We are a small firm that builds research machines to order for single laboratories. A marine laboratory wants a six-legged walking robot, to develop on dry land the gaits and handling tasks of a future seabed walker.

1. We expect two machines a year. The customer repairs them with hand tools.
2. Every leg has three driven axes at the hip and one at the knee, as planned for the seabed machine, each turning at 80 degrees a second or faster.
3. It stands and walks on three feet. One foot may then carry half the weight for as long as it stands.
4. On command, two legs also serve as arms while it stands on the others. Each holds 1 kg, grips round bars up to 60 mm, and reaches 650 mm from its hip.
5. Ready to walk, it weighs no more than 65 kg.
6. Standing, it fits a space of 1.1 x 1.1 m, 850 mm high, with 35 mm free under the body.
7. Its top carries 50 N of equipment, including a laptop (base 314 x 219 mm) and a depth camera (249 x 58 x 35 mm, 1/4-20 thread, lenses 40 and 92 mm to one side of its middle). The camera sees the floor from 0.3 m ahead of the body. Its height and angle can be reset.
8. The load on each foot is measured up to 500 N, within 10 %.
9. It runs on 48 V, from a tether or its own battery. One person changes the battery in five minutes, wherever the robot has stopped. No circuit exceeds 60 V.
10. An emergency stop cuts all drives but not the computer, and the drives stay off until reset. Losing power must not damage the machine.
11. Four points take safety ropes.
12. It works in a dry laboratory, at 10 to 35 °C.
13. Our workshop prints, turns, mills and welds. Suppliers cast, mould, cut sheet, grind, harden, cut gears, anodise and make circuit boards.

# The design

**What one leg has to hold**

The hard case is standing on three feet. The middle leg of one side then faces two legs on the other and carries half the robot. I budget 56.3 kg with camera and mast, and the laptop adds 1.6 kg. For loads I take 60 kg, so that foot bears 295 N.

The hip roll axis pays for this through the foot's distance from it. With a 300 mm thigh raised 52 degrees, the knee is 185 mm out. The shank hangs plumb, with its foot 12 mm further out. That makes 295 N x 0.197 m = 58 N m. The leg's own weight takes off about 5, which leaves 53 N m. A thigh at 45 degrees would put the foot 224 mm out and ask about 61 N m, so I keep it steep. With 396 mm from knee to sole, the hip is then 160 mm above the floor.

A 200 W motor of 30 x 64 mm gives 0.12 N m. Straight into a 160:1 strain-wave gear, at 70 % efficiency, that is only 13 N m. A motor with four times the torque could sit on the axis, but even the small one is 70 mm long with its encoder, beside a fork that is already 89 mm wide and must swing past the body. So I lay the motor alongside the gear and put a belt between them. The results are:

- roll, 12:56 and 160:1: 62 N m
- knee, 16:56 and 160:1: 47 N m
- pitch, 12:38 and 120:1: 31 N m
- yaw, 16:30 and 120:1: 18 N m

A large pulley of 48 teeth on the roll would give 53 N m, with no margin, and a 120:1 gear 47 N m, too little. The 56 teeth take a belt of 264 mm, which passes the hip post by about 6 mm at full yaw. Roll at 90 degrees a second asks 11 200 rpm of the motor. 200 W at 0.12 N m corresponds to about 15 900 rpm, so speed is not the limit. The gear sets must be the high-torque type.

**Three axes in one hip**

I let yaw, roll and pitch meet in one point, with pitch as a twist about the thigh. Stacked, offset axes would be easier to package, but an offset before the roll axis loads the yaw bearing further, and one after it lengthens the lever that the roll cannot afford.

The yaw gear sits low, on an arm screwed to the belly plate. Its crossed-roller bearing is rated for 64 N m of tilt, and the foot asks 58, which leaves 6 for a stumble. So a second arm above holds a pivot in a small ball bearing, 98 mm higher in the top of the hip, and the pair takes the moment as about 590 N each way. The roll fork also has a ball bearing on its far side. The pitch bearing stands alone: 295 N acts 126 mm from it, or 37 N m against 64.

The knee stands alone too, because the belt takes up its other side. A push of 100 N across the sole puts 40 N m on a bearing rated for 91. All of it passes through one shank plate, so that plate is 10 mm thick and the other 5. At its weakest section, beside a window and through a screw hole, it sees about 113 MPa even if the second plate helps not at all. At 5 mm it would see four times that, close to what 7075 stands.

**A leg that becomes an arm**

Separate arms would be simple to control. But four more drives of the leg's kind weigh 3.1 kg in motors, gears and bearings alone. Two arms make 6.2 kg before any plates, and I have 7.1 kg left. Walking on the fingers would send every step through their small gears.

Instead, each front shank ends in a see-saw with the foot at one end and the gripper at the other. Half a turn swaps them. The foot stands 12 mm past the see-saw's axis, so its load presses the see-saw against two 6 mm pins. The sole is 100 mm below that axis. A push toward the free side therefore reaches the fold drive only above 12 % of the foot's load, and the drive's 8 N m holds another 80 N.

The gripping point lies 737 mm from the hip with the leg straight. The grip motor's 2 N m is shared by two geared fingers, and at 47 mm each presses with 21 N. With a friction of 0.5 that holds 21 N against a weight of 10. The fingers' vees still hook round a 66 mm bar.

Before the front feet lift, the middle legs swing 50 degrees forward, which puts their feet 138 mm ahead of their hips. I estimate the centre of mass about 80 mm behind those feet.

**Feet that weigh**

A button load cell of 1 kN sits above each foot. Side load would spoil it, so the ball foot hangs on a ground plunger in a PTFE-lined bush 29 mm long. The sole is 56 mm below the top of the bush, so a side force F gives bush reactions of 2.9 F in all. With a friction of 0.1 and a side force of a fifth of the load, the reading is off by 6 %.

**The body, and where it lands**

A 3 mm deck and a 4 mm belly plate are held apart by six hip posts and six walls. Electrics stand on the belly and on a tray above it. Driver boards sit on the side walls and thighs, and in the front shanks, so motor leads stay short. Cables cross hips and knees in slack loops between P-clips.

Brakes on 24 leg joints would cost mass, so I leave them out. When the drives are cut, the drivers short the motor phases, and the body sinks onto four rubber buffers. If the main battery itself failed, the drivers would lose their 12 V too, and only friction would slow the body. So a small backup battery on the tray keeps the 12 V up for 60 s more. At 8 A that takes 0.13 Ah, and it holds 1.1. The buffers end 41 mm above the floor when the robot stands, and 12 mm lower than the yaw drives' pulleys. The battery slides out at the tail on a drawer, above the buffers' level, after its plug is pulled and two thumb screws are undone. The stop button opens a contactor that holds itself only after a reset. The 12 V logic is fed ahead of it. A shunt regulator limits the bus to 56 V.

**Making two a year**

Nothing here repays a mould or a die. Link plates are milled from 7075, mostly 5 mm thick, many with threads in their edges. Gear housings and covers are turned from bar. Deck, belly and most of the mast are laser cut from 6061. Input shafts are hardened and ground. Strain-wave gears, bearings, belts and motors are stock. Motor slots give 2 mm each way for belt tension, and only the small pulleys have flanges, so a belt slides on from the end.

Each drive is built on its link plate. Then come hip, thigh and shank, then the six legs on the belly, the walls, the harness, and the deck with its mast. A leg leaves the body by two M5 screws below and two above, once its cables are unplugged.

**Against the brief**

- Repair: motors, belts, boards and whole legs come off with hand tools. Pressed bearings need a press, so we supply them as spares ready pressed into their plates or covers, the input covers complete with shaft and whole gear set, because its three parts are matched. Met with these spares.
- Axes and speed: met by calculation, 90 degrees a second or more for the 80 asked. That asks 11 200 rpm of the roll motor, still under 15 900.
- Three feet: met by calculation. The middle leg's roll needs 53 N m and is rated for 0.12 N m x 56/12 x 160 x 0.7 = 62 N m. If the robot reaches its 65 kg, that foot bears 319 N and the roll needs 319 N x 0.197 m - 5 N m = 58 N m, so whether its motor can hold that for as long as the robot stands is to be tested.
- Arms: 737 mm and 66 mm bars, where 650 and 60 are asked, met. 1 kg is met by calculation, and balance on four legs is to be tested.
- Mass: 57.9 kg by budget, about 59 kg by estimate of the pieces. The belt guards come on top, and up to 2.8 kg of other equipment on the deck. Under 65, to be weighed.
- Space: about 0.94 x 0.98 m in 1.1 x 1.1, and 760 mm high in 850, with 41 mm below for the 35 needed. Met.
- Equipment: 50 N is the deck's design load. In the middle of a strip 100 mm wide, spanning 0.42 m between the side walls, it causes 35 MPa, and 6061-T6 yields at 276: met. A loose laptop could slide off in walking, so four hook-and-loop pads of 25 x 50 mm fasten it. Their hold in walking is to be tested. Camera height moves in 19 mm steps, and a clamp sets its tilt.
- View: the line of sight over the nose meets the floor 0.23 m ahead, inside the 0.3 m. An ear at each end of the front camera guard would cover part of the lens that is 40 mm off centre, so the guard has only the one away from the lenses. Met.
- Foot load: 6 % by calculation, to be tested.
- Supply: 48 V from the battery or through the tether socket in the deck, at most 56 V where 60 are allowed, met. The battery change is to be timed.
- Stop: the circuit meets the need.
- Power loss: the sinking speed is to be tested, above all with a dead battery. The backup battery then keeps the phases shorted for 60 s, and the test must show that the body is down by then.
- Ropes: four eyes, met in number. A caught fall is to be tested.
- Room: dry air suits the open belts. Motor temperatures at 35 °C are to be tested.

Some weak spots stay open. The belts run open. They can draw in a finger, so each must get a printed guard, whose mass and room at the hip have to be worked out. The shank gives an estimated 2 mm under 100 N across the sole. The raised fork passes the upper yaw arm with an estimated gap under 2 mm, so its tolerances must be added up before release, and the gap checked on every leg.

For the buyer: the model that follows doesn't have the belt guards yet. We won't release it for building before they are in.

design.py (build123d, millimetres) builds the pieces and their assembly, and ends with product, the parts list, where each made piece names the folder of its shop programs. Its other words: bodies: what moves as one, the first standing still; joins: how the copies of a body hold; joints: a tree, each at 0 in the pose drawn; stops: copies that meet at the end of a range; couples: gears, screws, belts and cables; cables: drawn only; order: each copy with the way it comes from, and how far; show: about six seconds of the product at work; carries: the load of its use; yearly: how many are made in a year; spec: the ratings, loads, sizes and flows of such a product; drives: what moves each axis; tools: tool points with their payload; balances: it walks, flies, swims or balances. Part 1 of 4:

FILE: design.py
"""Little Crabster LCR200: a six-legged walker with two folding grippers and a camera mast."""

import math
from collections import defaultdict, namedtuple

from build123d import *


# ---------------------------------------------------------------- the skeleton
THIGH, SHANK = 300, 396  # hip centre to knee, knee to sole
ROLL = 52  # the thigh stands so far above level, and the shank hangs plumb
KNEE = 90 + ROLL
HIP_Z = SHANK - THIGH * math.sin(math.radians(ROLL))
# Left legs: hip centre, heading of the yaw fork, heading of the leg, and the side that carries the belts. The right legs mirror them.
STATIONS = {"front": (-298, -198, -135, -124, 1), "middle": (0, -240, -90, -83, 1), "rear": (300, -198, -90, -88, -1)}
YAW_RANGE, ROLL_RANGE, PITCH_RANGE, KNEE_RANGE = (-45, 45), (-30, 80), (-45, 45), (0, 150)
FOLD_RANGE, WRIST_RANGE, GRIP_RANGE = (0, 180), (-90, 90), (0, 60)
ARM_KNEE = -80  # a front knee opens so far before its gripper folds out

# ---------------------------------------------------------------- screws, bearings, plates
PITCH = {3: 0.5, 4: 0.7, 5: 0.8, 6: 1, 8: 1.25}  # ISO 261, coarse
CLEAR = {3: 3.4, 4: 4.5, 5: 5.5, 6: 6.6}  # ISO 273, medium
COUNTERBORE = {3: (6.5, 3.2), 4: (8, 4.2), 5: (10, 5.2)}  # for ISO 4762 heads
BEARINGS = {686: (6, 13, 5, 8.2), 688: (8, 16, 5, 10.6), 6801: (12, 21, 5, 14.9)}  # bore, outside, width, inner ring
BRIDGE_BEARING, SMALL_BEARING, PIVOT_BEARING = BEARINGS.values()
PLATE, BLOCK = 5, 8  # link plates; cross pieces that are tapped M4 in their edges
CORNER = 3.5  # inside corners of milled outlines
LEAD_IN, CENTRE_HOLE = 0.4, 1
SLIP, TIGHT, SNUG = 0.03, 0.01, 0.004  # taken off pilots; the interference in N6 seats; and on the k5 journals of the input shafts
BONDED = 0.02  # the play of a journal whose ring is held by a weak retaining compound, so that it can be drawn off
DOWEL_D, DOWEL_L, DOWEL_HOLE, DOWEL_PROUD, DOWEL_PLAY = 3, 12, 8, 5, 0.02  # ISO 2338; tight in a blind hole of one piece, and an E8 slip fit in the other, which lifts off

# ---------------------------------------------------------------- one leg drive: z = 0 is the inner face of its link plate, x points to the motor
Ring = namedtuple("Ring", "bore d circle race out_circle out_m tilt grams")
# The stock crossed-roller output bearings for cup gear sets of sizes 17 and 20 (CSF-17 and CSF-20 pattern); tilt is the moment that they are rated for, in N m
RING_17, RING_20 = Ring(10, 62, 56, 42.5, 27, 5, 64, (110, 110)), Ring(14, 70, 64, 50, 32, 6, 91, (140, 160))
RING_W, RING_PROUD, CUP_THREAD, OUT_THREAD = 16, 0.5, 8, 10
Gear = namedtuple("Gear", "d circle screws pilot cover spline cup_d cup boss_d cup_bore cup_circle ring stand_off grams")
# The splines have their catalogue's diameters, lengths, pilots and bolt circles; the next link stands off the output bearing, clear of its screws
SIZE_17 = Gear(60, 54, 6, 48, 6, 6.5, 43, 20, 27, 10, 19, RING_17, 2, (80, 20, 45))
SIZE_20 = Gear(70, 62, 8, 54, 10.5, 7.5, 50, 21.5, 32, 16, 24, RING_20, 7.5, (135, 30, 90))
CUP_BOSS, CLAMP_T, CENTRED = 3, 2, 0.02  # the spigot of a clamp runs through the cup's boss into the output bearing, with this play
RIM_T, RIM_L, HOUSING_THREAD = 1.5, 3, 10  # the housing's rim centres the output bearing
OUTPUT_BOSS, SPACER_D, SPACER_BORE = 35, 42, 10
COVER_BOSS, COVER_LIP, COVER_RIB, SPIGOT = 22, 14, 1, 1.2  # the rib between the two input bearings locates the shaft both ways
YAW_COLLAR_D, YAW_COLLAR_H = 74, 12
O_RING, O_RING_SEAT = 0.8, 1.1  # its cord, and the chamfer of the housing that squeezes it against a spigot
SHAFT_D, SHAFT_HEAD, SHAFT_SEAT, SHAFT_END, FLAT = 8, 11, -13.5, 16, 0.5
KEY, KEY_L, KEY_Z, KEY_SEAT = 2, 6, -10, 1.2  # DIN 6885 A 2 x 2 x 6
MOTOR_D, MOTOR_L, ENCODER_D, ENCODER_L = 30, 64, 26, 6  # a catalogue motor of 200 W
MOTOR_SHAFT, MOTOR_SHAFT_L, MOTOR_BOSS, MOTOR_CIRCLE = 5, 19, 10, 22
LEG_TORQUE, FOLD_TORQUE, EFFICIENCY = 0.12, 0.08, 0.7  # the rated N m at the motors' shafts, and what belt and gear pass on
TENSION = 2  # a motor slides so far each way
BELT_PITCH, BELT_W, BELT_T, PITCH_LINE = 3, 6, 1.3, 0.38  # HTD 3M
TEETH_Z, TEETH_W, FLANGE_T, GROOVE_D, GROOVE_SINK = 9, 7, 0.8, 2, 0.2
BELT_Z = TEETH_Z + TEETH_W / 2
PULLEY_HUB, PULLEY_HOLE = 10.5, 4
MOTOR_FLANGES = {12: 15, 16: 18, 32: 35}  # by teeth; a key reaches a leg motor's screws past flange and belt, and a fold motor's through holes in the pulley
SMALL_HUB, SMALL_HUB_Z, SMALL_HUB_SCREW = 10, 2, 6.6  # a pulley of 12 teeth has its set screw in a hub on the motor's side
DISC_D, DISC_T = 30, 2  # the bright discs on the roll and knee motors' pulleys, by which a joint is turned by hand


class Stage(namedtuple("Stage", "small large length")):
    """A belt stage: the teeth of its pulleys, and the stock length of its belt."""

    @property
    def centres(self):
        free, step = 2 * self.length - BELT_PITCH * (self.small + self.large), BELT_PITCH * (self.large - self.small) / math.pi
        return round((free + math.sqrt(free ** 2 - 8 * step ** 2)) / 8, 1)


YAW_BELT, PITCH_BELT = Stage(16, 30, 249), Stage(12, 38, 147)
ROLL_BELT, KNEE_BELT, FOLD_BELT = Stage(12, 56, 264), Stage(16, 56, 243), Stage(32, 48, 411)
RATIO_17, RATIO_20, RATIO_11 = 120, 160, 100
SENSOR_D, SENSOR_PITCH, SENSOR_GAP, SENSOR_NUT = 5, 0.5, 1, 2.5  # inductive home switches
CLIP_W, CLIP_T, CLIP_TAB = 8, 0.8, 4  # P-clips for the cables
BRIDGE_Z, BRIDGE_W, BRIDGE_HUB, BRIDGE_INNER, BRIDGE_SCREW = 18, 16, 12, 28.5, 32

# ---------------------------------------------------------------- the hip: heights from its centre
BLOCK_IN = 37  # the hip block's plates lie so far above and below the centre
BLOCK_OUT = BLOCK_IN + BLOCK
BASE_D, WALL_T, WALL_W = 74, 10, 56
RELIEF_DEPTH, RELIEF_ANGLE = 5, 23  # the rim of the hip base is cut back over half of the yaw range
WALL_SCREWS, TOP_SCREWS, TOP_R = (-20, 0, 20), (-14, 14), 16
WALL_DOWEL, TOP_DOWEL, POST_DOWEL, ARM_DOWEL = 10, 5, 10, 20  # each side of the middle
POST_CLIPS = (-40, -2)  # heights of the screws of two clips on the edge of the post
POST_X, POST_W, POST_SCREW, POST_DECK_SCREW = 64, 70, 22, 26
ARM_Z, ARM_R, ARM_BASE, ARM_SCREW = 46, 19, 33, 14  # the upper yaw arm
ARM_NECK = (-36, 14, 20)  # its narrowest place: x, half width, radius of the hollow
CAP_D, CAP_T, CAP_CIRCLE = 28, 2, 19
PIVOT_FLOAT = 0.6  # the yaw pivot has room in its arm: it finds the axis in its bearing, and is then clamped by its four screws
LOWER_ARM_L, BELLY_SCREW = 110, (97, 27)
FORK_IN, FORK_FAR_T, FORK_END, FORK_HALF = 39, 6, 110, 27
FORK_WAIST = (44, 24, 20)  # like the arm's neck, which it passes at full yaw with the thigh raised
CROSS_X, CROSS_HALF, CROSS_SCREW = 96, 30, 18
TONGUE = 2  # the cross plate stands so deep in a groove of the fork's drive plate, which passes the roll torque on
HUB_FLANGE, HUB_FLANGE_T, PILOT_L = 44, 3.5, 3
# Each home switch sees one edge in its joint's range, so its state tells which way home lies
YAW_SENSOR, ROLL_SENSOR, PITCH_SENSOR, KNEE_SENSOR, PITCH_SENSOR_L = 20, (31, 12), (20, 30), (260, -13), 55

# ---------------------------------------------------------------- the thigh: x along it from the hip centre, y toward the belts, z up
THIGH_IN, THIGH_LOW, THIGH_TOP = 24, -26, 28
BULKHEAD_HALF, THIGH_END_SCREW = 31, 22
MOTOR_PLATE_LOW, MOTOR_PLATE_SCREW = -48, 12
KNEE_MOTOR_TILT = 3  # degrees above the thigh's axis
BARS, BAR = (255, 265), 8
THIGH_WINDOW = (194, 0, 36, 28)
HIP_CLIP, KNEE_CLIP = (171, 0), (241, 23)  # their screws in the drive plate and the far plate
BOARD_L, BOARD_W, BOARD_T, BOARD_HOLES = 92, 42, 1.6, (42, 12)
MODULE_L, MODULE_W, MODULE_H, MODULE_X = 44, 36, 8, -6
# The sockets on the boards: x, y, and the height of the mouth above the board
DRIVER_SOCKETS = {"power": (31, 0, 11), "bus": (-40, 0, 4.3), "motor A": (21.3, 11.5, 9.4), "motor B": (21.3, -11.5, 9.4), "feedback A": (-32.5, 9, 4.3), "feedback B": (-32.5, -9, 4.3)}
AMPLIFIER_SOCKETS = {"bus": (-32, -9, 7), "next": (-32, 9, 7), "cell": (32, -9, 6), "service": (32, 9, 6)}

# ---------------------------------------------------------------- the shank: x down from the knee, y toward the belts, z outward
SHANK_FAR, SHANK_IN = -32, 54  # the inner face of the plate on the gear's output, and the room between the plates
SHANK_FAR_T = 10  # this plate alone carries the shank's side load to the knee
SHANK_NEAR, SHANK_MID, SHANK_OUT = SHANK_FAR + SHANK_IN, SHANK_FAR + SHANK_IN / 2, SHANK_FAR - SHANK_FAR_T
SHANK_FRONT, CHORD, DIAGONAL = 38, 8, 5
SHANK_BACK = [(70, 0), (135, -4), (255, -21), (340, -12)]
BAYS = [(76, 135), (142, 235), (247, 325)]
FRONT_T, FRONT_TOP, FRONT_END, ARM_FRONT_END = 6, 22, 180, 136
FRONT_SCREWS, ARM_FRONT_SCREWS, SHANK_BOARD_X = (28, 36, 120, 170), (28, 36, 118, 129), 76
HANK_X, HANK_Y, HANK_Z, HANK_L, HANK_W, HANK_WAIST, HANK_PITCH = 90, 9, 50, 76, 22, 0.65, 2.2  # the spare length of the bus is tied over the board
SHANK_CLIP, LOOP_CLIP = (40, 14), (136, 12)  # their screws in the far plate
RUNGS, RUNG_D = [(241, 33), (241, -12)], 7
FOOT_X, FOOT_Z, FOOT_PLATE_HALF, FOOT_SCREW = 332, 12, 24, 19
CELL_D, CELL_H, CELL_FLANGE, CELL_CIRCLE, CELL_BUTTON = 30, 11, 5, 24, 5
BUSH_BORE, BUSH_D, BUSH_L = 10.02, 19, 29  # a PTFE-lined plain bush in the sizes of LM10
GUIDE_D, GUIDE_HEAD, GUIDE_LIP, GUIDE_MOUTH = 23, 12, 1, 16
PLUNGER_D, PLUNGER_FLOAT = 9.99, 0.4  # g6; the cell is free of load while the foot hangs
PLUNGER_COLLAR, PLUNGER_FLATS, FLATS_PLAY = 16, 12, 0.1  # the collar's flats lie in a window of the foot plate, so the ball can't spin
RELIEF_R = 0.5  # the plunger's reliefs, under its collar and behind its thread, are rounded against quench cracks
FOOT_D, FOOT_H, FOOT_STUD, STUD_RELIEF = 36, 24, 12, (6.2, 2.5)

# ---------------------------------------------------------------- the front shanks and their grippers
FOLD_X, FOLD_Z, FOLD_R, FOLD_TILT = 296, 2, 30, 7  # the fold-out axis; its motor lies so many degrees outward of it
ARM_BACK = [(70, 0), (108, -3), (180, -20), (257, -27)]
ARM_WINDOWS = [(88, 17, 74, 12), (222, 6, 42, 32)]
UNIT_D, UNIT_L, UNIT_CIRCLE, UNIT_OUT_D, UNIT_OUT_CIRCLE, UNIT_BORE = 40, 23, 33, 24, 16, 6  # size 11 gear unit
SMALL_MOTOR_D, SMALL_MOTOR_L, SMALL_MOTOR_CIRCLE, SMALL_SHAFT_L, SMALL_ENCODER_L = 22, 48, 17, 17, 5
CARRIER_TOP, CARRIER_HALF, CARRIER_SCREW, CARRIER_GAP = 24, 25, 21, 33
FOOT_OFFSET = 12  # the foot stands inward of the fold-out axis, past centre, so that its load presses the see-saw against its stop
SEAT_T, SEAT_W, WING_W = 6, 34, 20
STOP_PIN_D, STOP_PIN_L = 6, 12  # ISO 2338, one in each side plate; the wings of the wrist seat lie against them for walking
WRIST_D, WRIST_L, WRIST_CIRCLE, WRIST_OUT_CIRCLE = 30, 40, 22, 15
PALM_T, PALM_HALF, PALM_WALL, PALM_L, PALM_BACK, KNUCKLE = 6, 22, 4.5, 40, 11, 24
PALM_COVER_T, PALM_COVER_SCREW = 6, 15
FINGER_L, FINGER_T, FINGER_HUB, FINGER_BACK, PAD_L, PAD_T = 70, 8, 9, 7, 22, 2
VEE_FLANK, VEE_ANGLE = 26, 28  # each finger has a vee with two pads, whose outer flank still hooks inward on a bar of 66
PINION_TEETH, PINION_MODULE, PINION_W, PINION_HUB, BACKLASH = 20, 1, 5, 12, 0.1
GRIP_MOTOR_D, GRIP_MOTOR_L, GRIP_CIRCLE, GRIP_SHAFT, GRIP_KEY_L, KEYWAY = 26, 48, 20, 6, 12, 1  # with a key DIN 6885 A 2 x 2 x 12
HUB_PRESS, PIN_PRESS, RUNNING, END_PLAY = 0.04, 0.02, 0.04, 0.05

# ---------------------------------------------------------------- the body
DECK_T, BELLY_T, DECK_ABOVE_HIP = 3, 4, 65
DECK_EDGE = [(-362, -60, 200), (-335, -138, 4), (-278, -132, 55), (-237, -176, 60), (-224, -229, 22), (-137, -241, 300), (-69, -248, 18), (-45, -188, 45),
             (30, -186, 45), (62, -215, 25), (214, -201, 16), (246, -148, 45), (340, -144, 60), (374, -180, 8), (416, -120, 70)]
VENT_W = 8
VENTS = [(-329, 18, 5, 0, 140), (-127, 18, 3, 160, 74), (97, 17, 7, 115, 78), (292, 17.5, 4, 0, 58)]  # first x, pitch, count, y each side, length
SIDE_WALL_L, SIDE_WALL_T, SIDE_WALL_SCREW = 146, 6, 66
SIDE_WALLS = [(-145, -199, -10.5, (0, SIDE_WALL_SCREW)), (149, -175.5, 7, (-SIDE_WALL_SCREW, SIDE_WALL_SCREW))]  # centre, heading, screws in the deck
WALL_BOARDS, BOARD_RECESS = (56, 108), (75, 35, 2.5)  # heights of the hip boards above the belly, and the room for their solder pins
WALL_WINDOW = (22, 16, 13)  # vents behind the hip boards: place each side, length, height
CROSS_WALL_L, CROSS_WALL, TAIL_WALL = 100, (-214, 17, 40), (358, 35, 86)  # x, and y of the screws in the deck and in the belly
TAIL_LEG, TAIL_LINTEL, TAIL_SHOULDER = 12, 24, (48, 8)  # the tail wall is a portal for the battery; its shoulders clear the stop button's nut
ANCHORS, ANCHOR_SPAN, ANCHOR_D, ANCHOR_H = [(-216, -112, -48), (294, -96, -30)], 28, 8, 16
CABLE_WAY, CABLE_WAY_R, GROMMET_T, GROMMET_LIP, GROMMET_BARB = (105, 0, 40, 60), 8, 1.5, 3, 0.7  # to the laptop and the camera
BUFFERS, BUFFER_D, BUFFER_H, BUFFER_THREAD = [(-160, -150), (200, -140)], 20, 20, 8  # without power the body sinks onto them, clear of the yaw belts
STOP_AT, STOP_HOLE = (374, 66), 22  # IEC 60947-5-1 panel hole
SOCKET_AT, SOCKET_HOLE = (392, -13), 16
SWITCHES, SWITCH_HOLE = [(378, 28), (398, 30)], (13, 19)
TRAY_AT, TRAY_SIZE, TRAY_T, TRAY_POSTS, TRAY_POST_D, TRAY_H = (-45, 0), (270, 190), 3, (125, 85), 10, 88
Unit = namedtuple("Unit", "at size screws")  # bought electrics: place, box, half pitch of the four M4 inserts in the base
BATTERY, MAT_T, STRAP_X, STRAP_W, STRAP_T = Unit((295, 0), (190, 120, 80), None), 2, 55, 25, 1.5  # two straps hold it down on a rubber mat
# The battery slides out at the tail on a drawer, with the robot lying on its buffers; its plug faces the tail, and the fuses lie behind it
RAIL_X, RAIL_L, RAIL_Y, RAIL_W, RAIL_H, RAIL_NOTCH, RAIL_SCREWS, RAIL_LOCK = 304, 216, 64, 15, 12, 22, (-70, 0, 70), 99
DRAWER_Z, DRAWER_T, DRAWER_PLAY, RAIL_GROOVE, HANDHOLD = 6, 3, 0.4, 4, (70, 14)
ON_BELLY = {"Fuse block": Unit((145, 0), (70, 100, 36), (27, 42)), "Contactor": Unit((55, 0), (50, 66, 56), (18, 26)), "Converter": Unit((-35, 0), (62, 110, 26), (24, 48)),
            "Bus hub": Unit((-125, 0), (70, 120, 24), (27, 52)), "Shunt regulator": Unit((-280, 0), (70, 94, 36), (28, 40))}
ON_TRAY = {"Computer": Unit((-105, 0), (110, 120, 44), (46, 50)), "Inertial sensor": Unit((20, 0), (44, 44, 24), (16, 16)),
           "Camera adapter": Unit((20, 58), (76, 44, 24), (30, 16)), "Backup battery": Unit((20, -58), (76, 44, 50), (30, 16))}

# ---------------------------------------------------------------- the mast: heights from the deck
MAST_X, MAST_HALF, MAST_L, MAST_T, MAST_END_T = 203, 54, 110, 4, 6
MAST_BASE, MAST_BASE_HALF, MAST_EAR, MAST_EAR_R = (60, 280), 66, 75, 11
LOWER_H, LOWER_SCREWS, LOWER_WINDOWS, MAST_FOOT_SCREW = 245, (15, 85, 155, 230), (28, 34, 6), 34
UPPER_L, UPPER_FOOT, UPPER_TOP, UPPER_WINDOWS = 97, 190, 457, (279, 38, 4)
ADJUST_X, ADJUST_FIRST, ADJUST_PITCH, ADJUST_COUNT = 40, 199, 19, 12  # the rows of holes that set the mast's height
TILT_Z, TILT, TILT_CLAMP, TILT_SWING = 443, 28, 24, 25
CHEEK_T, CHEEK_TOP, CRADLE, CRADLE_SCREWS, LIP_H, LIP_SCREW = 6, 47, (-34, 38), (-20, 24), 28, 30
CAMERA = (58, 249, 35)
LIP_EAR, LIP_SLOT = 14, (12, 6)
FERRITE_AT, FERRITE_LEAN, FERRITE_D, FERRITE_L, CORD_D = (255, -30, 473), 27, 15, 32, 4.5  # on the camera's cord
LAPTOP_AT, LAPTOP, LID_TILT = (-85, -3), (219, 314, 12), 34
LAPTOP_PAD, LAPTOP_PADS = (25, 50, 3), (80, 110)  # hook-and-loop pads under the laptop, and their places each side of its middle

# ---------------------------------------------------------------- sizes that follow
spline_face = lambda g: -g.cover
housing_face = lambda g: -g.cover - g.spline
cup_face = lambda g: spline_face(g) - g.cup  # the output bearing begins here
ring_end = lambda g: cup_face(g) - RING_W
output_face = lambda g: ring_end(g) - RING_PROUD
link_face = lambda g: output_face(g) - g.stand_off
tip_radius = lambda teeth: teeth * BELT_PITCH / (2 * math.pi) - PITCH_LINE
YAW_DRIVE_Z = -BLOCK_OUT + link_face(SIZE_17)
WALL_Y = FORK_IN + link_face(SIZE_20) - WALL_T / 2
BULKHEAD_X = CROSS_X + BLOCK - link_face(SIZE_17)
THIGH_START, PITCH_MOTOR_X = BULKHEAD_X + PLATE, BULKHEAD_X + 2 * BELT_Z
POST_H = DECK_ABOVE_HIP - DECK_T - YAW_DRIVE_Z
DECK_Z, BELLY_Z = HIP_Z + DECK_ABOVE_HIP, HIP_Z + YAW_DRIVE_Z - PLATE  # the upper faces of both
BODY_H = POST_H + PLATE
X, Y, Z = Vector(1, 0, 0), Vector(0, 1, 0), Vector(0, 0, 1)
ON_BASE = (Align.CENTER, Align.CENTER, Align.MIN)


# ================================================================ features
Drilling = namedtuple("Drilling", "kind at along d depth pitch")
hole_table = []  # every drilled, reamed and tapped hole, as it is modelled


def polar(r, angle, x=0, y=0):
    return x + r * math.cos(math.radians(angle)), y + r * math.sin(math.radians(angle))


def ring_of(d, count, start=0, x=0, y=0):
    return [polar(d / 2, start + 360 * k / count, x, y) for k in range(count)]


def corners(x, y):
    return [(i * x, j * y) for i in (-1, 1) for j in (-1, 1)]


def at_z(points, z):
    return [(x, y, z) for x, y in points]


def stack_holes(g, turn=0, x=0, y=0):
    return ring_of(g.circle, g.screws, turn + 180 / g.screws, x, y)


def ring_holes(g, turn=0, x=0, y=0):
    return ring_of(g.ring.circle, g.screws, turn, x, y)


def cup_holes(g):
    return ring_of(g.cup_circle, g.screws, 180 / g.screws)


def output_holes(g):
    return ring_of(g.ring.out_circle, g.screws)


def sink(points, d, depth, along=-Z):
    with Locations(*[Plane(p, z_dir=along) for p in points]):
        Cylinder(d / 2, depth, align=ON_BASE, mode=Mode.SUBTRACT)


def drill(points, d, depth, along=-Z, kind="drill", pitch=None):
    """Holes from these points; kind: drill, ream, counterbore or tap (through)."""
    sink(points, d, depth, along)
    hole_table.extend(Drilling(kind, Vector(p), along, d, depth, pitch or PITCH.get(d)) for p in points)


def tap_blind(points, m, depth, along):
    """Blind threads, with three pitches of core hole under them."""
    drill(points, m, depth, along, "blind tap")
    sink(points, m - PITCH[m], depth + 3 * PITCH[m], along)


def dowel_seats(points, along):
    drill(points, DOWEL_D, DOWEL_HOLE, along, "ream")


def dowel_holes(points, thickness):
    drill(points, DOWEL_D + DOWEL_PLAY, thickness, kind="ream")


def counterbored(points, m, thickness, along=-Z):
    drill(points, CLEAR[m], thickness, along)
    drill(points, *COUNTERBORE[m], along, "counterbore")


def rounded(points):
    """A face through (x, y, corner radius)."""
    with BuildSketch() as sketch:
        with BuildLine():
            Polyline(*[p[:2] for p in points], close=True)
        make_face()
        for x, y, r in points:
            if r:
                fillet(sketch.vertices().sort_by_distance((x, y, 0))[0], r)
    face = sketch.face()
    return face if face.normal_at().Z > 0 else -face


def wrapped(circles):
    """A face whose edge runs anticlockwise round circles (x, y, r); r = 0 is a corner, and a negative r a hollow."""
    runs = []
    for a, b in zip(circles, circles[1:] + circles[:1]):
        heading = math.degrees(math.atan2(b[1] - a[1], b[0] - a[0]) - math.asin((b[2] - a[2]) / math.dist(a[:2], b[:2])))
        runs.append((polar(a[2], heading - 90, *a[:2]), polar(b[2], heading - 90, *b[:2]), heading))
    with BuildSketch() as sketch:
        with BuildLine():
            for circle, before, run in zip(circles, runs[-1:] + runs, runs):
                if circle[2]:
                    TangentArc(before[1], run[0], tangent=polar(1, before[2]))
                Line(*run[:2])
        make_face()
    face = sketch.face()
    return face if face.normal_at().Z > 0 else -face


def hollows(x, half, r):
    """The two hollows of a waist, at -y and +y, as circles to wrap an edge round."""
    return [(x, s * (half + r), -r) for s in (-1, 1)]


def chamfered(profile):
    """The corners of a turned section (r, z) or (r, z, chamfer), with the chamfers worked in."""
    points = []
    for before, corner, after in zip(profile[-1:] + profile, profile, profile[1:] + profile[:1]):
        here = Vector(*corner[:2])
        points += [here + (Vector(*other[:2]) - here).normalized() * corner[2] for other in (before, after)] if len(corner) > 2 else [here]
    return [(p.X, p.Y) for p in points]


def section(profile):
    """The half section of a turned piece, to be revolved about Z."""
    with BuildSketch(Plane.XZ) as sketch:
        with BuildLine():
            Polyline(*chamfered(profile), close=True)
        make_face()
    return sketch.sketch


def windows(rectangles, radius=CORNER):
    """Cuts windows (x, y, length, width) out of the open sketch."""
    for x, y, length, width in rectangles:
        with Locations((x, y)):
            RectangleRounded(length, width, radius, mode=Mode.SUBTRACT)


def motor_slots(x, y, turn, circle=MOTOR_CIRCLE, m=3):
    """Cuts the slots in which a motor slides to tension its belt out of the open sketch."""
    with Locations(Location((x, y), turn)):
        SlotCenterToCenter(2 * TENSION, MOTOR_BOSS + 1, mode=Mode.SUBTRACT)
        with Locations((0, circle / 2), (0, -circle / 2)):
            SlotCenterToCenter(2 * TENSION, CLEAR[m], mode=Mode.SUBTRACT)


def gear_seat(g, turn=0, x=0, y=0):
    """The pilot bore and the screw holes of a drive, in its link plate."""
    drill([(x, y, PLATE)], COVER_BOSS, PLATE, kind="ream")
    drill(at_z(stack_holes(g, turn, x, y), PLATE), CLEAR[3], PLATE)


def bearing_seat(bearing, thickness, x=0, y=0):
    """A seat with a lead-in and a shoulder for the outer ring."""
    bore, outside, width, _ = bearing
    drill([(x, y, thickness)], outside - TIGHT, width, kind="ream")
    drill([(x, y, thickness)], outside - 3, thickness)
    with Locations((x, y, thickness - LEAD_IN)):
        Cone((outside - TIGHT) / 2, outside / 2 + LEAD_IN, LEAD_IN, align=ON_BASE, mode=Mode.SUBTRACT)


def output_boss(g):
    """On top of a block: the boss that lies on an output bearing, the spigot for its bore, and its screws' holes."""
    r, face = (g.ring.bore - SLIP) / 2, BLOCK + g.stand_off
    revolve(section([(0, BLOCK), (OUTPUT_BOSS / 2, BLOCK), (OUTPUT_BOSS / 2, face), (r, face), (r, face + 2, LEAD_IN), (0, face + 2)]), Axis.Z)
    counterbored(at_z(output_holes(g), 0), g.ring.out_m, face, Z)


# ================================================================ made pieces: the drives
HUB_Z = COVER_RIB + SMALL_BEARING[2]  # the pulley's hub lies on the outer input bearing


def cover_profile(g):
    bore, outside, width, _ = SMALL_BEARING
    pilot, boss, rim, seat = (g.pilot - SLIP) / 2, (COVER_BOSS - SLIP) / 2, spline_face(g) - SPIGOT, (outside - TIGHT) / 2
    return [(seat, HUB_Z, LEAD_IN), (boss, HUB_Z, LEAD_IN), (boss, 0), (g.d / 2, 0, LEAD_IN), (g.d / 2, spline_face(g), LEAD_IN), (pilot, spline_face(g)), (pilot, rim, LEAD_IN),
            (pilot - 3, rim), (pilot - 3, -width), (seat, -width, LEAD_IN), (seat, 0), (COVER_LIP / 2, 0), (COVER_LIP / 2, COVER_RIB), (seat, COVER_RIB)]


def housing_profile(g):
    r, seat = g.ring.d / 2, cup_face(g)
    return [(g.pilot / 2, housing_face(g), O_RING_SEAT), (r, housing_face(g), LEAD_IN), (r, seat + RIM_L), (r + RIM_T, seat + RIM_L, LEAD_IN), (r + RIM_T, seat - RIM_L, 0.3),
            (r + CENTRED / 2, seat - RIM_L, 0.3), (r + CENTRED / 2, seat), (g.pilot / 2, seat, LEAD_IN)]


def yaw_housing_profile(g=SIZE_17):
    """Its rim runs on into a collar round the output bearing."""
    r, seat, end, plain = g.ring.d / 2, cup_face(g), ring_end(g), housing_profile(g)
    return [*plain[:4], (r + RIM_T, end + YAW_COLLAR_H), (YAW_COLLAR_D / 2, end + YAW_COLLAR_H, LEAD_IN), (YAW_COLLAR_D / 2, end, LEAD_IN),
            (r + 0.5, end, LEAD_IN), (r + 0.5, seat - RIM_L - 0.5), (r + CENTRED / 2, seat - RIM_L), *plain[-2:]]


def stack_ring(g, profile, top, bottom):
    with BuildPart() as ring:
        revolve(section(profile), Axis.Z)
        drill(at_z(stack_holes(g), top), CLEAR[3], top - bottom)
    return ring.part


def make_input_cover_17():
    return stack_ring(SIZE_17, cover_profile(SIZE_17), 0, spline_face(SIZE_17))


def make_input_cover_20():
    return stack_ring(SIZE_20, cover_profile(SIZE_20), 0, spline_face(SIZE_20))


def housing(g, profile):
    """The circular spline is screwed to one end, and the output bearing to the other."""
    with BuildPart() as ring:
        revolve(section(profile), Axis.Z)
        tap_blind(at_z(stack_holes(g), housing_face(g)), 3, HOUSING_THREAD, -Z)
        tap_blind(at_z(ring_holes(g), cup_face(g)), 3, HOUSING_THREAD, Z)
    return ring.part


def make_gear_housing_17():
    return housing(SIZE_17, housing_profile(SIZE_17))


def make_gear_housing_20():
    return housing(SIZE_20, housing_profile(SIZE_20))


def make_yaw_housing():
    return housing(SIZE_17, yaw_housing_profile())


def flanged_pin(profile, holes, m, thickness):
    with BuildPart() as pin:
        revolve(section(profile), Axis.Z)
        drill(at_z(holes, thickness), CLEAR[m], thickness)
    return pin.part


def cup_clamp_profile(g):
    """z = 0 lies on the cup's boss."""
    in_cup, in_ring = (g.cup_bore - CENTRED) / 2, (g.ring.bore - CENTRED) / 2
    step = [(in_cup, 0.5 - CUP_BOSS, 0.3), (in_ring, 0.5 - CUP_BOSS)] if in_cup > in_ring else []
    return [(0, CLAMP_T), (g.boss_d / 2, CLAMP_T, 0.3), (g.boss_d / 2, 0, 0.3), (in_cup, 0), *step, (in_ring, -CUP_BOSS - PILOT_L, LEAD_IN), (0, -CUP_BOSS - PILOT_L)]


def make_cup_clamp_17():
    return flanged_pin(cup_clamp_profile(SIZE_17), cup_holes(SIZE_17), 5, CLAMP_T)


def make_cup_clamp_20():
    return flanged_pin(cup_clamp_profile(SIZE_20), cup_holes(SIZE_20), 5, CLAMP_T)


def spacer_profile(g=SIZE_20):
    """z = 0 lies on the next link, and the spigot enters the output bearing."""
    pilot, top = (g.ring.bore - SLIP) / 2, g.stand_off + PILOT_L
    return [(SPACER_BORE / 2, top, 0.3), (pilot, top, LEAD_IN), (pilot, g.stand_off), (SPACER_D / 2, g.stand_off, LEAD_IN), (SPACER_D / 2, 0, LEAD_IN), (SPACER_BORE / 2, 0, LEAD_IN)]


def make_output_spacer():
    return flanged_pin(spacer_profile(), output_holes(SIZE_20), RING_20.out_m, SIZE_20.stand_off)


def centre_hole(end):
    return [(CENTRE_HOLE, end), (0, end - CENTRE_HOLE)]


def shaft_rounds(bridged):
    """Diameter, from, to: under the wave generator and the bearings, under the pulley, and in the knee's bridge."""
    rounds = [(SHAFT_D + SNUG, SHAFT_SEAT, HUB_Z), (SHAFT_D - SLIP, HUB_Z, BRIDGE_Z if bridged else SHAFT_END)]
    return rounds + [(BRIDGE_BEARING[0] - BONDED, BRIDGE_Z, BRIDGE_Z + PLATE)] * bridged


def shaft_profile(bridged):
    head, steps = SHAFT_SEAT - 1.5, [(d / 2, z) for d, *ends in shaft_rounds(bridged) for z in ends]
    return [(0, head), (SHAFT_HEAD / 2, head, LEAD_IN), (SHAFT_HEAD / 2, SHAFT_SEAT), *steps[:-1], (*steps[-1], LEAD_IN), *centre_hole(steps[-1][1])]


def set_screw_flat(d, z=BELT_Z, length=TEETH_W):
    with Locations((d - FLAT, 0, z)):
        Box(d, d, length, mode=Mode.SUBTRACT)


def input_shaft(bridged):
    with BuildPart() as shaft:
        revolve(section(shaft_profile(bridged)), Axis.Z)
        set_screw_flat(SHAFT_D)
        with BuildSketch(Plane.YZ.offset(SHAFT_D / 2 - KEY_SEAT)):
            with Locations((0, KEY_Z)):
                SlotOverall(KEY_L, KEY, rotation=90)
        extrude(amount=KEY, mode=Mode.SUBTRACT)
    return shaft.part


def make_input_shaft():
    return input_shaft(False)


def make_knee_shaft():
    return input_shaft(True)


def pulley_profile(teeth):
    r, top = tip_radius(teeth), TEETH_Z + TEETH_W
    return [(SHAFT_D / 2, top, 0.3), (r, top, 0.3), (r, TEETH_Z), (PULLEY_HUB / 2, TEETH_Z), (PULLEY_HUB / 2, HUB_Z), (SHAFT_D / 2, HUB_Z, 0.3)]


def grooves(teeth):
    return ring_of(2 * (tip_radius(teeth) - GROOVE_SINK), teeth)


def pulley(teeth):
    """HTD 3M, without flanges, so that the slack belt slides on from its end; the motor's pulley has two and guides the belt."""
    r = tip_radius(teeth)
    with BuildPart() as wheel:
        revolve(section(pulley_profile(teeth)), Axis.Z)
        sink(at_z(grooves(teeth), TEETH_Z), GROOVE_D, TEETH_W, Z)
        drill(at_z(ring_of(round(r + 3), 4, 45), TEETH_Z), PULLEY_HOLE, TEETH_W, Z)
        drill([(r, 0, BELT_Z)], CLEAR[3], r - 10, -X)
        drill([(10, 0, BELT_Z)], 3, 7, -X, "tap")
    return wheel.part


def make_pulley_30():
    return pulley(YAW_BELT.large)


def make_pulley_38():
    return pulley(PITCH_BELT.large)


def make_pulley_48():
    return pulley(FOLD_BELT.large)


def make_pulley_56():
    return pulley(KNEE_BELT.large)


def make_pulley_disc():
    """A key reaches the motor's screws through its holes."""
    with BuildPart() as disc:
        with BuildSketch():
            Circle(DISC_D / 2)
        extrude(amount=DISC_T)
        drill(at_z(ring_of(MOTOR_CIRCLE, 4), DISC_T), PULLEY_HOLE, DISC_T)
        drill([(0, 0, DISC_T)], MOTOR_SHAFT, DISC_T, kind="ream")
    return disc.part


def make_knee_bridge():
    """It spans the knee pulley and carries the outer end of its shaft; the feet point to +z."""
    reach, height = SIZE_20.d / 2 + 1, BRIDGE_Z
    with BuildPart() as bridge:
        with BuildSketch():
            add(wrapped([(BRIDGE_W / 2 - 2, reach - 2, 2), (2 - BRIDGE_W / 2, reach - 2, 2), (0, 0, BRIDGE_HUB), (2 - BRIDGE_W / 2, 2 - reach, 2), (BRIDGE_W / 2 - 2, 2 - reach, 2), (0, 0, BRIDGE_HUB)]))
        extrude(amount=height)
        with Locations((0, 0, PLATE)):
            Box(4 * BRIDGE_HUB, 2 * BRIDGE_INNER, height, align=ON_BASE, mode=Mode.SUBTRACT)
        drill([(0, 0, PLATE)], BRIDGE_BEARING[1] - TIGHT, PLATE, kind="ream")
        drill(at_z(ring_of(2 * BRIDGE_SCREW, 2, 90), height), CLEAR[3], height)
    return bridge.part


# ================================================================ made pieces: the hip
def pair(middle, offset):
    """Two points, each side of the middle."""
    return [tuple(Vector(middle) + offset * s) for s in (-1, 1)]


def make_lower_yaw_arm():
    half = POST_W / 2
    with BuildPart() as arm:
        with BuildSketch():
            add(wrapped([(0, 0, SIZE_17.d / 2 + 2), (POST_X, 6 - half, 6), (LOWER_ARM_L - 6, 6 - half, 6), (LOWER_ARM_L - 6, half - 6, 6), (POST_X, half - 6, 6)]))
            motor_slots(YAW_BELT.centres, 0, 0)
        extrude(amount=PLATE)
        gear_seat(SIZE_17)
        drill([(POST_X + BLOCK / 2, s * POST_SCREW, PLATE) for s in (-1, 1)], CLEAR[5], PLATE)
        dowel_holes(pair((POST_X + BLOCK / 2, 0, PLATE), Y * POST_DOWEL), PLATE)
        drill([(BELLY_SCREW[0], s * BELLY_SCREW[1], PLATE) for s in (-1, 1)], 5, PLATE, kind="tap")
    return arm.part


def make_hip_post():
    """It stands between belly and deck; y is the height from the hip centre."""
    top = YAW_DRIVE_Z + POST_H
    with BuildPart() as post:
        with BuildSketch():
            with Locations((0, top - POST_H / 2)):
                Rectangle(POST_W, POST_H)
            windows([(0, 4, 46, 60)], 8)
        extrude(amount=BLOCK)
        drill([(s * ARM_SCREW, ARM_Z + BLOCK / 2, BLOCK) for s in (-1, 1)], CLEAR[4], BLOCK)
        drill([(YAW_SENSOR, -BLOCK_IN - BLOCK / 2, BLOCK)], SENSOR_D, BLOCK, kind="tap", pitch=SENSOR_PITCH)
        tap_blind([(s * POST_SCREW, YAW_DRIVE_Z, BLOCK / 2) for s in (-1, 1)], 5, 13, Y)
        tap_blind([(s * POST_DECK_SCREW, top, BLOCK / 2) for s in (-1, 1)], 5, 11, -Y)
        tap_blind([(POST_W / 2, y, BLOCK / 2) for y in POST_CLIPS], 3, 6, -X)
        dowel_holes(pair((0, ARM_Z + BLOCK / 2, BLOCK), X * ARM_DOWEL), BLOCK)
        dowel_seats(pair((0, YAW_DRIVE_Z, BLOCK / 2), X * POST_DOWEL), Y)
    return post.part


def make_upper_yaw_arm():
    low, high = hollows(*ARM_NECK)
    with BuildPart() as arm:
        with BuildSketch():
            add(wrapped([(0, 0, ARM_R), high, (8 - POST_X, ARM_BASE, 0), (-POST_X, ARM_BASE, 0), (-POST_X, -ARM_BASE, 0), (8 - POST_X, -ARM_BASE, 0), low]))
        extrude(amount=BLOCK)
        drill([(0, 0, BLOCK)], PIVOT_BEARING[0] + PIVOT_FLOAT, BLOCK)
        drill(at_z(ring_of(CAP_CIRCLE, 4, 45), BLOCK), 3, BLOCK, kind="tap")
        tap_blind([(-POST_X, s * ARM_SCREW, BLOCK / 2) for s in (-1, 1)], 4, 10, X)
        dowel_seats(pair((-POST_X, 0, BLOCK / 2), Y * ARM_DOWEL), X)
    return arm.part


def yaw_pivot_profile():
    r, end = (PIVOT_BEARING[0] - BONDED) / 2, BLOCK_OUT - PIVOT_BEARING[2] - 1 - ARM_Z - BLOCK
    return [(0, CAP_T), (CAP_D / 2, CAP_T, LEAD_IN), (CAP_D / 2, 0), (r, 0), (r, end, LEAD_IN), (0, end)]


def make_yaw_pivot():
    return flanged_pin(yaw_pivot_profile(), ring_of(CAP_CIRCLE, 4, 45), 3, CAP_T)


def make_hip_base():
    """The disc on the yaw gear's output; its spigot points to +z. The home switch sees the end of a relief in its rim."""
    with BuildPart() as base:
        with BuildSketch():
            Circle(BASE_D / 2)
            for middle in (0, 180):
                with BuildLine(mode=Mode.PRIVATE) as relief:
                    CenterArc((0, 0), BASE_D / 2, middle - RELIEF_ANGLE, 2 * RELIEF_ANGLE)
                SlotArc(relief.edge(), 2 * RELIEF_DEPTH, mode=Mode.SUBTRACT)
        extrude(amount=BLOCK)
        output_boss(SIZE_17)
        counterbored([(x, -WALL_Y, BLOCK) for x in WALL_SCREWS], 4, BLOCK)
        dowel_holes(pair((0, -WALL_Y, BLOCK), X * WALL_DOWEL), BLOCK)
    return base.part


def make_hip_wall():
    with BuildPart() as wall:
        with BuildSketch():
            Rectangle(WALL_W, 2 * BLOCK_IN)
        extrude(amount=WALL_T)
        drill([(0, 0, WALL_T)], SPACER_BORE, WALL_T, kind="ream")
        drill(at_z(output_holes(SIZE_20), WALL_T), CLEAR[RING_20.out_m], WALL_T)
        tap_blind([(x, -BLOCK_IN, WALL_T / 2) for x in WALL_SCREWS], 4, 10, Y)
        tap_blind([(x, BLOCK_IN, WALL_T / 2) for x in TOP_SCREWS], 4, 10, -Y)
        dowel_seats(pair((0, -BLOCK_IN, WALL_T / 2), X * WALL_DOWEL), Y)
        dowel_seats(pair((0, BLOCK_IN, WALL_T / 2), X * TOP_DOWEL), -Y)
    return wall.part


def make_hip_top():
    with BuildPart() as top:
        with BuildSketch():
            add(wrapped([(0, 0, TOP_R), (TOP_SCREWS[0], WALL_Y, 6), (TOP_SCREWS[1], WALL_Y, 6)]))
        extrude(amount=BLOCK)
        bearing_seat(PIVOT_BEARING, BLOCK)
        counterbored([(x, WALL_Y, BLOCK) for x in TOP_SCREWS], 4, BLOCK)
        dowel_holes(pair((0, WALL_Y, BLOCK), X * TOP_DOWEL), BLOCK)
    return top.part


def roll_stub_profile():
    r, pilot, end = (PIVOT_BEARING[0] - BONDED) / 2, (SPACER_BORE - SLIP) / 2, FORK_IN + FORK_FAR_T + WALL_Y - WALL_T / 2
    return [(0, end), (r, end, LEAD_IN), (r, HUB_FLANGE_T), (HUB_FLANGE / 2, HUB_FLANGE_T, LEAD_IN), (HUB_FLANGE / 2, 0), (pilot, 0), (pilot, -WALL_T - PILOT_L, LEAD_IN), (0, -WALL_T - PILOT_L)]


def make_roll_stub():
    return flanged_pin(roll_stub_profile(), output_holes(SIZE_20), RING_20.out_m, HUB_FLANGE_T)


def fork_outline():
    low, high = hollows(*FORK_WAIST)
    return wrapped([(0, 0, SIZE_20.d / 2 + 0.5), low, (FORK_END - 6, 6 - FORK_HALF, 6), (FORK_END - 6, FORK_HALF - 6, 6), high])


CROSS_SCREWS = [(CROSS_X + BLOCK / 2, s * CROSS_SCREW) for s in (-1, 1)]


def make_fork_drive_plate():
    """Its inner face, with the groove for the cross plate, looks to +z."""
    floor = PLATE - TONGUE
    with BuildPart() as plate:
        with BuildSketch():
            add(fork_outline())
            motor_slots(ROLL_BELT.centres, 0, 0)
        extrude(amount=PLATE)
        with Locations((CROSS_X + BLOCK / 2, 0, floor)):
            Box(BLOCK + SLIP, 3 * FORK_HALF, TONGUE, align=ON_BASE, mode=Mode.SUBTRACT)
        gear_seat(SIZE_20)
        drill(at_z(CROSS_SCREWS, floor), CLEAR[4], floor)
    return plate.part


def make_fork_bearing_plate():
    """It finds its place on the roll stub, and is then clamped by its two screws. The home switch takes the upper hole."""
    with BuildPart() as plate:
        with BuildSketch():
            add(fork_outline())
            windows([(66, 0, 46, 30)], 8)
        extrude(amount=FORK_FAR_T)
        bearing_seat(PIVOT_BEARING, FORK_FAR_T)
        drill(at_z(CROSS_SCREWS, FORK_FAR_T), CLEAR[4], FORK_FAR_T)
        drill(pair((ROLL_SENSOR[0], 0, FORK_FAR_T), Y * ROLL_SENSOR[1]), SENSOR_D, FORK_FAR_T, kind="tap", pitch=SENSOR_PITCH)
    return plate.part


def make_fork_cross_plate():
    """It carries the pitch gear's output on its spigot; the end at -y stands in the drive plate's groove."""
    with BuildPart() as plate:
        with BuildSketch():
            with Locations((0, -TONGUE / 2)):
                Rectangle(2 * CROSS_HALF, 2 * FORK_IN + TONGUE)
        extrude(amount=BLOCK)
        output_boss(SIZE_17)
        for y, inward in ((-FORK_IN - TONGUE, Y), (FORK_IN, -Y)):
            tap_blind(pair((0, y, BLOCK / 2), X * CROSS_SCREW), 4, 12.5, inward)
    return plate.part


# ================================================================ made pieces: the thigh
THIGH_END_SCREWS = corners(THIGH_END_SCREW, THIGH_IN + PLATE / 2)
THIGH_SIDE_SCREWS = [(PITCH_MOTOR_X - PLATE / 2, s * MOTOR_PLATE_SCREW) for s in (-1, 1)] + [(x, THIGH_TOP - BAR / 2) for x in BARS]
KNEE_TURN = 180 - KNEE_MOTOR_TILT
KNEE_MOTOR = polar(KNEE_BELT.centres, KNEE_TURN, THIGH)
KNEE_RING_SCREWS = ring_holes(SIZE_20, KNEE_TURN, THIGH)


def make_thigh_bulkhead():
    """The link plate of the pitch drive; x points down. A key passes under it to the pitch motor's screws. The home switch takes the hole away from the belts."""
    side, (across, up) = BULKHEAD_HALF - 5, PITCH_SENSOR
    with BuildPart() as plate:
        with BuildSketch():
            add(wrapped([(THIGH_END_SCREW, -side, 5), (0, 0, SIZE_17.d / 2 + 0.5), (THIGH_END_SCREW, side, 5), (-THIGH_END_SCREW, side, 5), (-up, across, 6), (-up, -across, 6), (-THIGH_END_SCREW, -side, 5)]))
        extrude(amount=PLATE)
        gear_seat(SIZE_17)
        drill(at_z(THIGH_END_SCREWS, PLATE), CLEAR[3], PLATE)
        drill(pair((-up, 0, PLATE), Y * across), SENSOR_D, PLATE, kind="tap", pitch=SENSOR_PITCH)
    return plate.part


def thigh_outline():
    r = SIZE_20.d / 2 + 0.5
    with BuildSketch() as sketch:
        add(wrapped([(THIGH_START, THIGH_TOP, 0), (THIGH_START, THIGH_LOW, 0), (THIGH - 36, THIGH_LOW - 20, -20), (THIGH, 0, r), (THIGH - 30, THIGH_TOP + 20, -20)]))
        with Locations((THIGH_START, 0)):
            Circle(5, mode=Mode.SUBTRACT)  # clears a screw head of the pitch drive
        windows([THIGH_WINDOW], 8)
    return sketch.sketch


def thigh_plate_holes():
    drill(at_z(THIGH_SIDE_SCREWS, PLATE), CLEAR[3], PLATE)
    tap_blind([(THIGH_START, s * THIGH_END_SCREW, PLATE / 2) for s in (-1, 1)], 3, 8, X)


def make_thigh_drive_plate():
    with BuildPart() as plate:
        with BuildSketch():
            add(thigh_outline())
            motor_slots(*KNEE_MOTOR, KNEE_TURN)
        extrude(amount=PLATE)
        gear_seat(SIZE_20, KNEE_TURN, THIGH)
        drill(at_z(ring_of(2 * BRIDGE_SCREW, 2, KNEE_TURN + 90, THIGH) + [HIP_CLIP], PLATE), 3, PLATE, kind="tap")
        thigh_plate_holes()
    return plate.part


def make_thigh_far_plate():
    with BuildPart() as plate:
        with BuildSketch():
            add(thigh_outline())
            with Locations(Location(KNEE_MOTOR, KNEE_TURN)):
                SlotCenterToCenter(2 * TENSION, MOTOR_D + 1, mode=Mode.SUBTRACT)
            with Locations((THIGH, 0)):
                Circle(RING_20.race / 2 + 1, mode=Mode.SUBTRACT)
        extrude(amount=PLATE)
        drill(at_z(KNEE_RING_SCREWS, PLATE), CLEAR[3], PLATE)
        drill([(*KNEE_CLIP, PLATE)], 3, PLATE, kind="tap")
        drill(at_z([KNEE_SENSOR], PLATE), SENSOR_D, PLATE, kind="tap", pitch=SENSOR_PITCH)
        thigh_plate_holes()
    return plate.part


def make_pitch_motor_plate():
    """x points down, as in the bulkhead. The belt passes flat through the gap between it and the large pulley."""
    t, low = PLATE, -MOTOR_PLATE_LOW
    with BuildPart() as plate:
        with BuildSketch():
            add(rounded([(-THIGH_TOP, -THIGH_IN, 0), (-THIGH_LOW, -THIGH_IN, 0), (low, -14, 6), (low, 14, 6), (-THIGH_LOW, THIGH_IN, 0), (-THIGH_TOP, THIGH_IN, 0)]))
            motor_slots(PITCH_BELT.centres, 0, 0)
            windows([(0, 0, 30, 28)], 6)
        extrude(amount=t)
        for side in (-1, 1):
            tap_blind([(s * MOTOR_PLATE_SCREW, side * THIGH_IN, t / 2) for s in (-1, 1)], 3, 6, -side * Y)
        tap_blind([(-THIGH_TOP, s * BOARD_HOLES[1], t / 2) for s in (-1, 1)], 3, 6, X)
    return plate.part


def make_thigh_bar():
    with BuildPart() as bar:
        Box(BAR, 2 * THIGH_IN, BAR, align=ON_BASE)
        drill([(0, s * BOARD_HOLES[1], BAR) for s in (-1, 1)], 3, BAR, kind="tap")
        for side in (-1, 1):
            tap_blind([(0, side * THIGH_IN, BAR / 2)], 3, 6, -side * Y)
    return bar.part


# ================================================================ made pieces: the shank and foot
FOOT_SCREWS = [(FOOT_X + BLOCK / 2, FOOT_Z + s * FOOT_SCREW) for s in (-1, 1)]

front_screws = lambda places: [(x, SHANK_FRONT - FRONT_T / 2) for x in places]
NEAR_TOP = [(16, SHANK_FRONT, 0), (38, 14, 10)]  # the plate on the belt side clears the thigh
FOLD_TURN = 180 - FOLD_TILT


def shank_back(x):
    """The inner edge of a walking shank at x."""
    (x0, z0), (x1, z1) = next(pair for pair in zip(SHANK_BACK, SHANK_BACK[1:]) if x <= pair[1][0])
    return z0 + (z1 - z0) * (x - x0) / (x1 - x0)


def knee_disc():
    """The top of a far plate, which lies on the knee gear's output."""
    return wrapped([(0, 0, SIZE_20.d / 2), (*SHANK_BACK[0], 0), (SHANK_BACK[0][0], SHANK_FRONT, 0), (NEAR_TOP[0][0], SHANK_FRONT, 0)])


def truss_windows():
    with BuildSketch() as sketch:
        for k, (start, end) in enumerate(BAYS):
            low, high = [(start, shank_back(start) + CHORD), (end, shank_back(end) + CHORD)], SHANK_FRONT - CHORD - 2
            Polygon(*low, (end, high), (start, high), align=None)
            if k:
                with Locations(Location(low[0], math.degrees(math.atan2(high - low[0][1], end - start)))):
                    with Locations((0.55 * (end - start), 0)):
                        Rectangle(1.1 * (end - start) + 6, DIAGONAL, mode=Mode.SUBTRACT)
        fillet(sketch.vertices(), CORNER)
    return sketch.sketch


def shank_plate(outline, cutouts, screws, on_knee):
    """A side plate of a shank, with its M3 holes; the far one has the disc for the knee."""
    t = SHANK_FAR_T if on_knee else PLATE
    with BuildPart() as plate:
        with BuildSketch() as sketch:
            add(outline)
            if on_knee:
                add(knee_disc())
                fillet(sketch.vertices().sort_by_distance(SHANK_BACK[0])[0], 40)
            add(cutouts, mode=Mode.SUBTRACT)
        extrude(amount=t)
        drill(at_z(screws, t), CLEAR[3], t)
        if on_knee:
            drill([(0, 0, t)], SPACER_BORE, t, kind="ream")
            drill(at_z(output_holes(SIZE_20), t), CLEAR[RING_20.out_m], t)
            drill([(*SHANK_CLIP, t)], 3, t, kind="tap")
    return plate.part


def shank_outline(on_knee):
    end = SHANK_BACK[-1][0]
    back = [(*SHANK_BACK[0], 0 if on_knee else 40), *[(*p, 150) for p in SHANK_BACK[1:-1]], (*SHANK_BACK[-1], 2)]
    return rounded([*NEAR_TOP, *back, (end, FOOT_Z + FOOT_PLATE_HALF, 2), (300, SHANK_FRONT, 0)])


SHANK_SCREWS = front_screws(FRONT_SCREWS) + RUNGS + FOOT_SCREWS


def make_shank_near_plate():
    return shank_plate(shank_outline(False), truss_windows(), SHANK_SCREWS, False)


def make_shank_far_plate():
    return shank_plate(shank_outline(True), truss_windows(), SHANK_SCREWS, True)


def front_plate(end, screws):
    with BuildPart() as plate:
        with BuildSketch():
            with Locations(((FRONT_TOP + end) / 2, 0)):
                Rectangle(end - FRONT_TOP, SHANK_IN)
            windows([(SHANK_BOARD_X, 0, 2 * BOARD_HOLES[0] - 9, 35)])
            if end > ARM_FRONT_END:
                windows([(148, 0, 30, 30)], 8)
        extrude(amount=FRONT_T)
        drill([(SHANK_BOARD_X + x, y, FRONT_T) for x, y in corners(*BOARD_HOLES)], 3, FRONT_T, kind="tap")
        for side in (-1, 1):
            tap_blind([(x, side * SHANK_IN / 2, FRONT_T / 2) for x in screws], 3, 7, -side * Y)
    return plate.part


def make_shank_front_plate():
    return front_plate(FRONT_END, FRONT_SCREWS)


def rod_profile(d, length):
    return [(0, length), (d / 2, length, 0.3), (d / 2, 0, 0.3), (0, 0)]


def tapped_rod(d, length, m, depth):
    with BuildPart() as rod:
        revolve(section(rod_profile(d, length)), Axis.Z)
        tap_blind([(0, 0, 0)], m, depth, Z)
        tap_blind([(0, 0, length)], m, depth, -Z)
    return rod.part


def make_rung():
    return tapped_rod(RUNG_D, SHANK_IN, 3, 7)


CELL_SCREWS = ring_of(CELL_CIRCLE, 3)


def foot_plate_holes():
    with BuildSketch() as window:
        RectangleRounded(PLUNGER_COLLAR + 2, PLUNGER_FLATS + FLATS_PLAY, CORNER)
    extrude(window.sketch, amount=BLOCK, mode=Mode.SUBTRACT)
    drill(at_z(CELL_SCREWS, BLOCK), CLEAR[3], BLOCK)


def make_foot_plate():
    with BuildPart() as plate:
        Box(2 * FOOT_PLATE_HALF, SHANK_IN, BLOCK, align=ON_BASE)
        foot_plate_holes()
        for side in (-1, 1):
            tap_blind([(s * FOOT_SCREW, side * SHANK_IN / 2, BLOCK / 2) for s in (-1, 1)], 3, 7, -side * Y)
    return plate.part


def guide_profile():
    end = -BUSH_L - GUIDE_LIP
    return [(BUSH_D / 2, 0, LEAD_IN), (CELL_D / 2, 0, LEAD_IN), (CELL_D / 2, -GUIDE_HEAD, LEAD_IN), (GUIDE_D / 2, -GUIDE_HEAD), (GUIDE_D / 2, end, LEAD_IN),
            (GUIDE_MOUTH / 2, end), (GUIDE_MOUTH / 2, -BUSH_L), (BUSH_D / 2, -BUSH_L)]


def make_foot_guide():
    """Its bush takes the foot's side load and its moment, and keeps both off the cell."""
    with BuildPart() as guide:
        revolve(section(guide_profile()), Axis.Z)
        tap_blind(at_z(CELL_SCREWS, 0), 3, 6, -Z)
    return guide.part


FOOT_TOP, PLUNGER_TOP = FOOT_X + BLOCK + FOOT_H - SHANK, BLOCK - CELL_BUTTON  # from the foot plate's underside
PLUNGER_ROUND = (PLUNGER_D, FOOT_TOP, PLUNGER_FLOAT - RELIEF_R)


def plunger_profile():
    r, tip = PLUNGER_D / 2, FOOT_TOP - FOOT_STUD
    return [(0, PLUNGER_TOP), (PLUNGER_COLLAR / 2, PLUNGER_TOP, LEAD_IN), (PLUNGER_COLLAR / 2, PLUNGER_FLOAT), (r, PLUNGER_FLOAT), (r, FOOT_TOP, 0.3), (4, FOOT_TOP), (4, tip, 0.8), (0, tip)]


def make_foot_plunger():
    root, width = STUD_RELIEF
    with BuildPart() as plunger:
        with BuildSketch(Plane.XZ):
            Polygon(*chamfered(plunger_profile())[::-1], align=None)
            round_holes([(PLUNGER_D / 2, PLUNGER_FLOAT - RELIEF_R)], 2 * RELIEF_R)
            windows([(root / 2 + width, FOOT_TOP - width / 2, 2 * width, width)], RELIEF_R)
        revolve(axis=Axis.Z)
        with Locations(*pair((0, 0, 0), Y * PLUNGER_FLATS)):
            Box(PLUNGER_COLLAR, PLUNGER_FLATS, BLOCK, align=ON_BASE, mode=Mode.SUBTRACT)
    return plunger.part


def knee_cap_profile():
    pilot, end = (SPACER_BORE - SLIP) / 2, -SHANK_FAR_T - PILOT_L
    return [(0, HUB_FLANGE_T), (HUB_FLANGE / 2, HUB_FLANGE_T, LEAD_IN), (HUB_FLANGE / 2, 0), (pilot, 0), (pilot, end, LEAD_IN), (0, end)]


def make_knee_cap():
    return flanged_pin(knee_cap_profile(), output_holes(SIZE_20), RING_20.out_m, HUB_FLANGE_T)


# ================================================================ made pieces: the front shank and its gripper
STOP_PIN = (FOLD_X - CARRIER_TOP - SEAT_T / 2, FOLD_Z + (WING_W + STOP_PIN_D) / 2)


def arm_outline(on_knee):
    with BuildSketch() as sketch:
        back = [(*ARM_BACK[0], 0 if on_knee else 40), *[(*p, 150) for p in ARM_BACK[1:]]]
        add(rounded([*NEAR_TOP, *back, (FOLD_X, FOLD_Z - FOLD_R, 0), (FOLD_X, FOLD_Z + FOLD_R, 0), (240, SHANK_FRONT, 150)]))
        with Locations((FOLD_X, FOLD_Z)):
            Circle(FOLD_R)
    return sketch.sketch


def arm_windows():
    with BuildSketch() as sketch:
        for x, y, length, width in ARM_WINDOWS:
            with Locations((x, y)):
                RectangleRounded(length, width, 5)
    return sketch.sketch
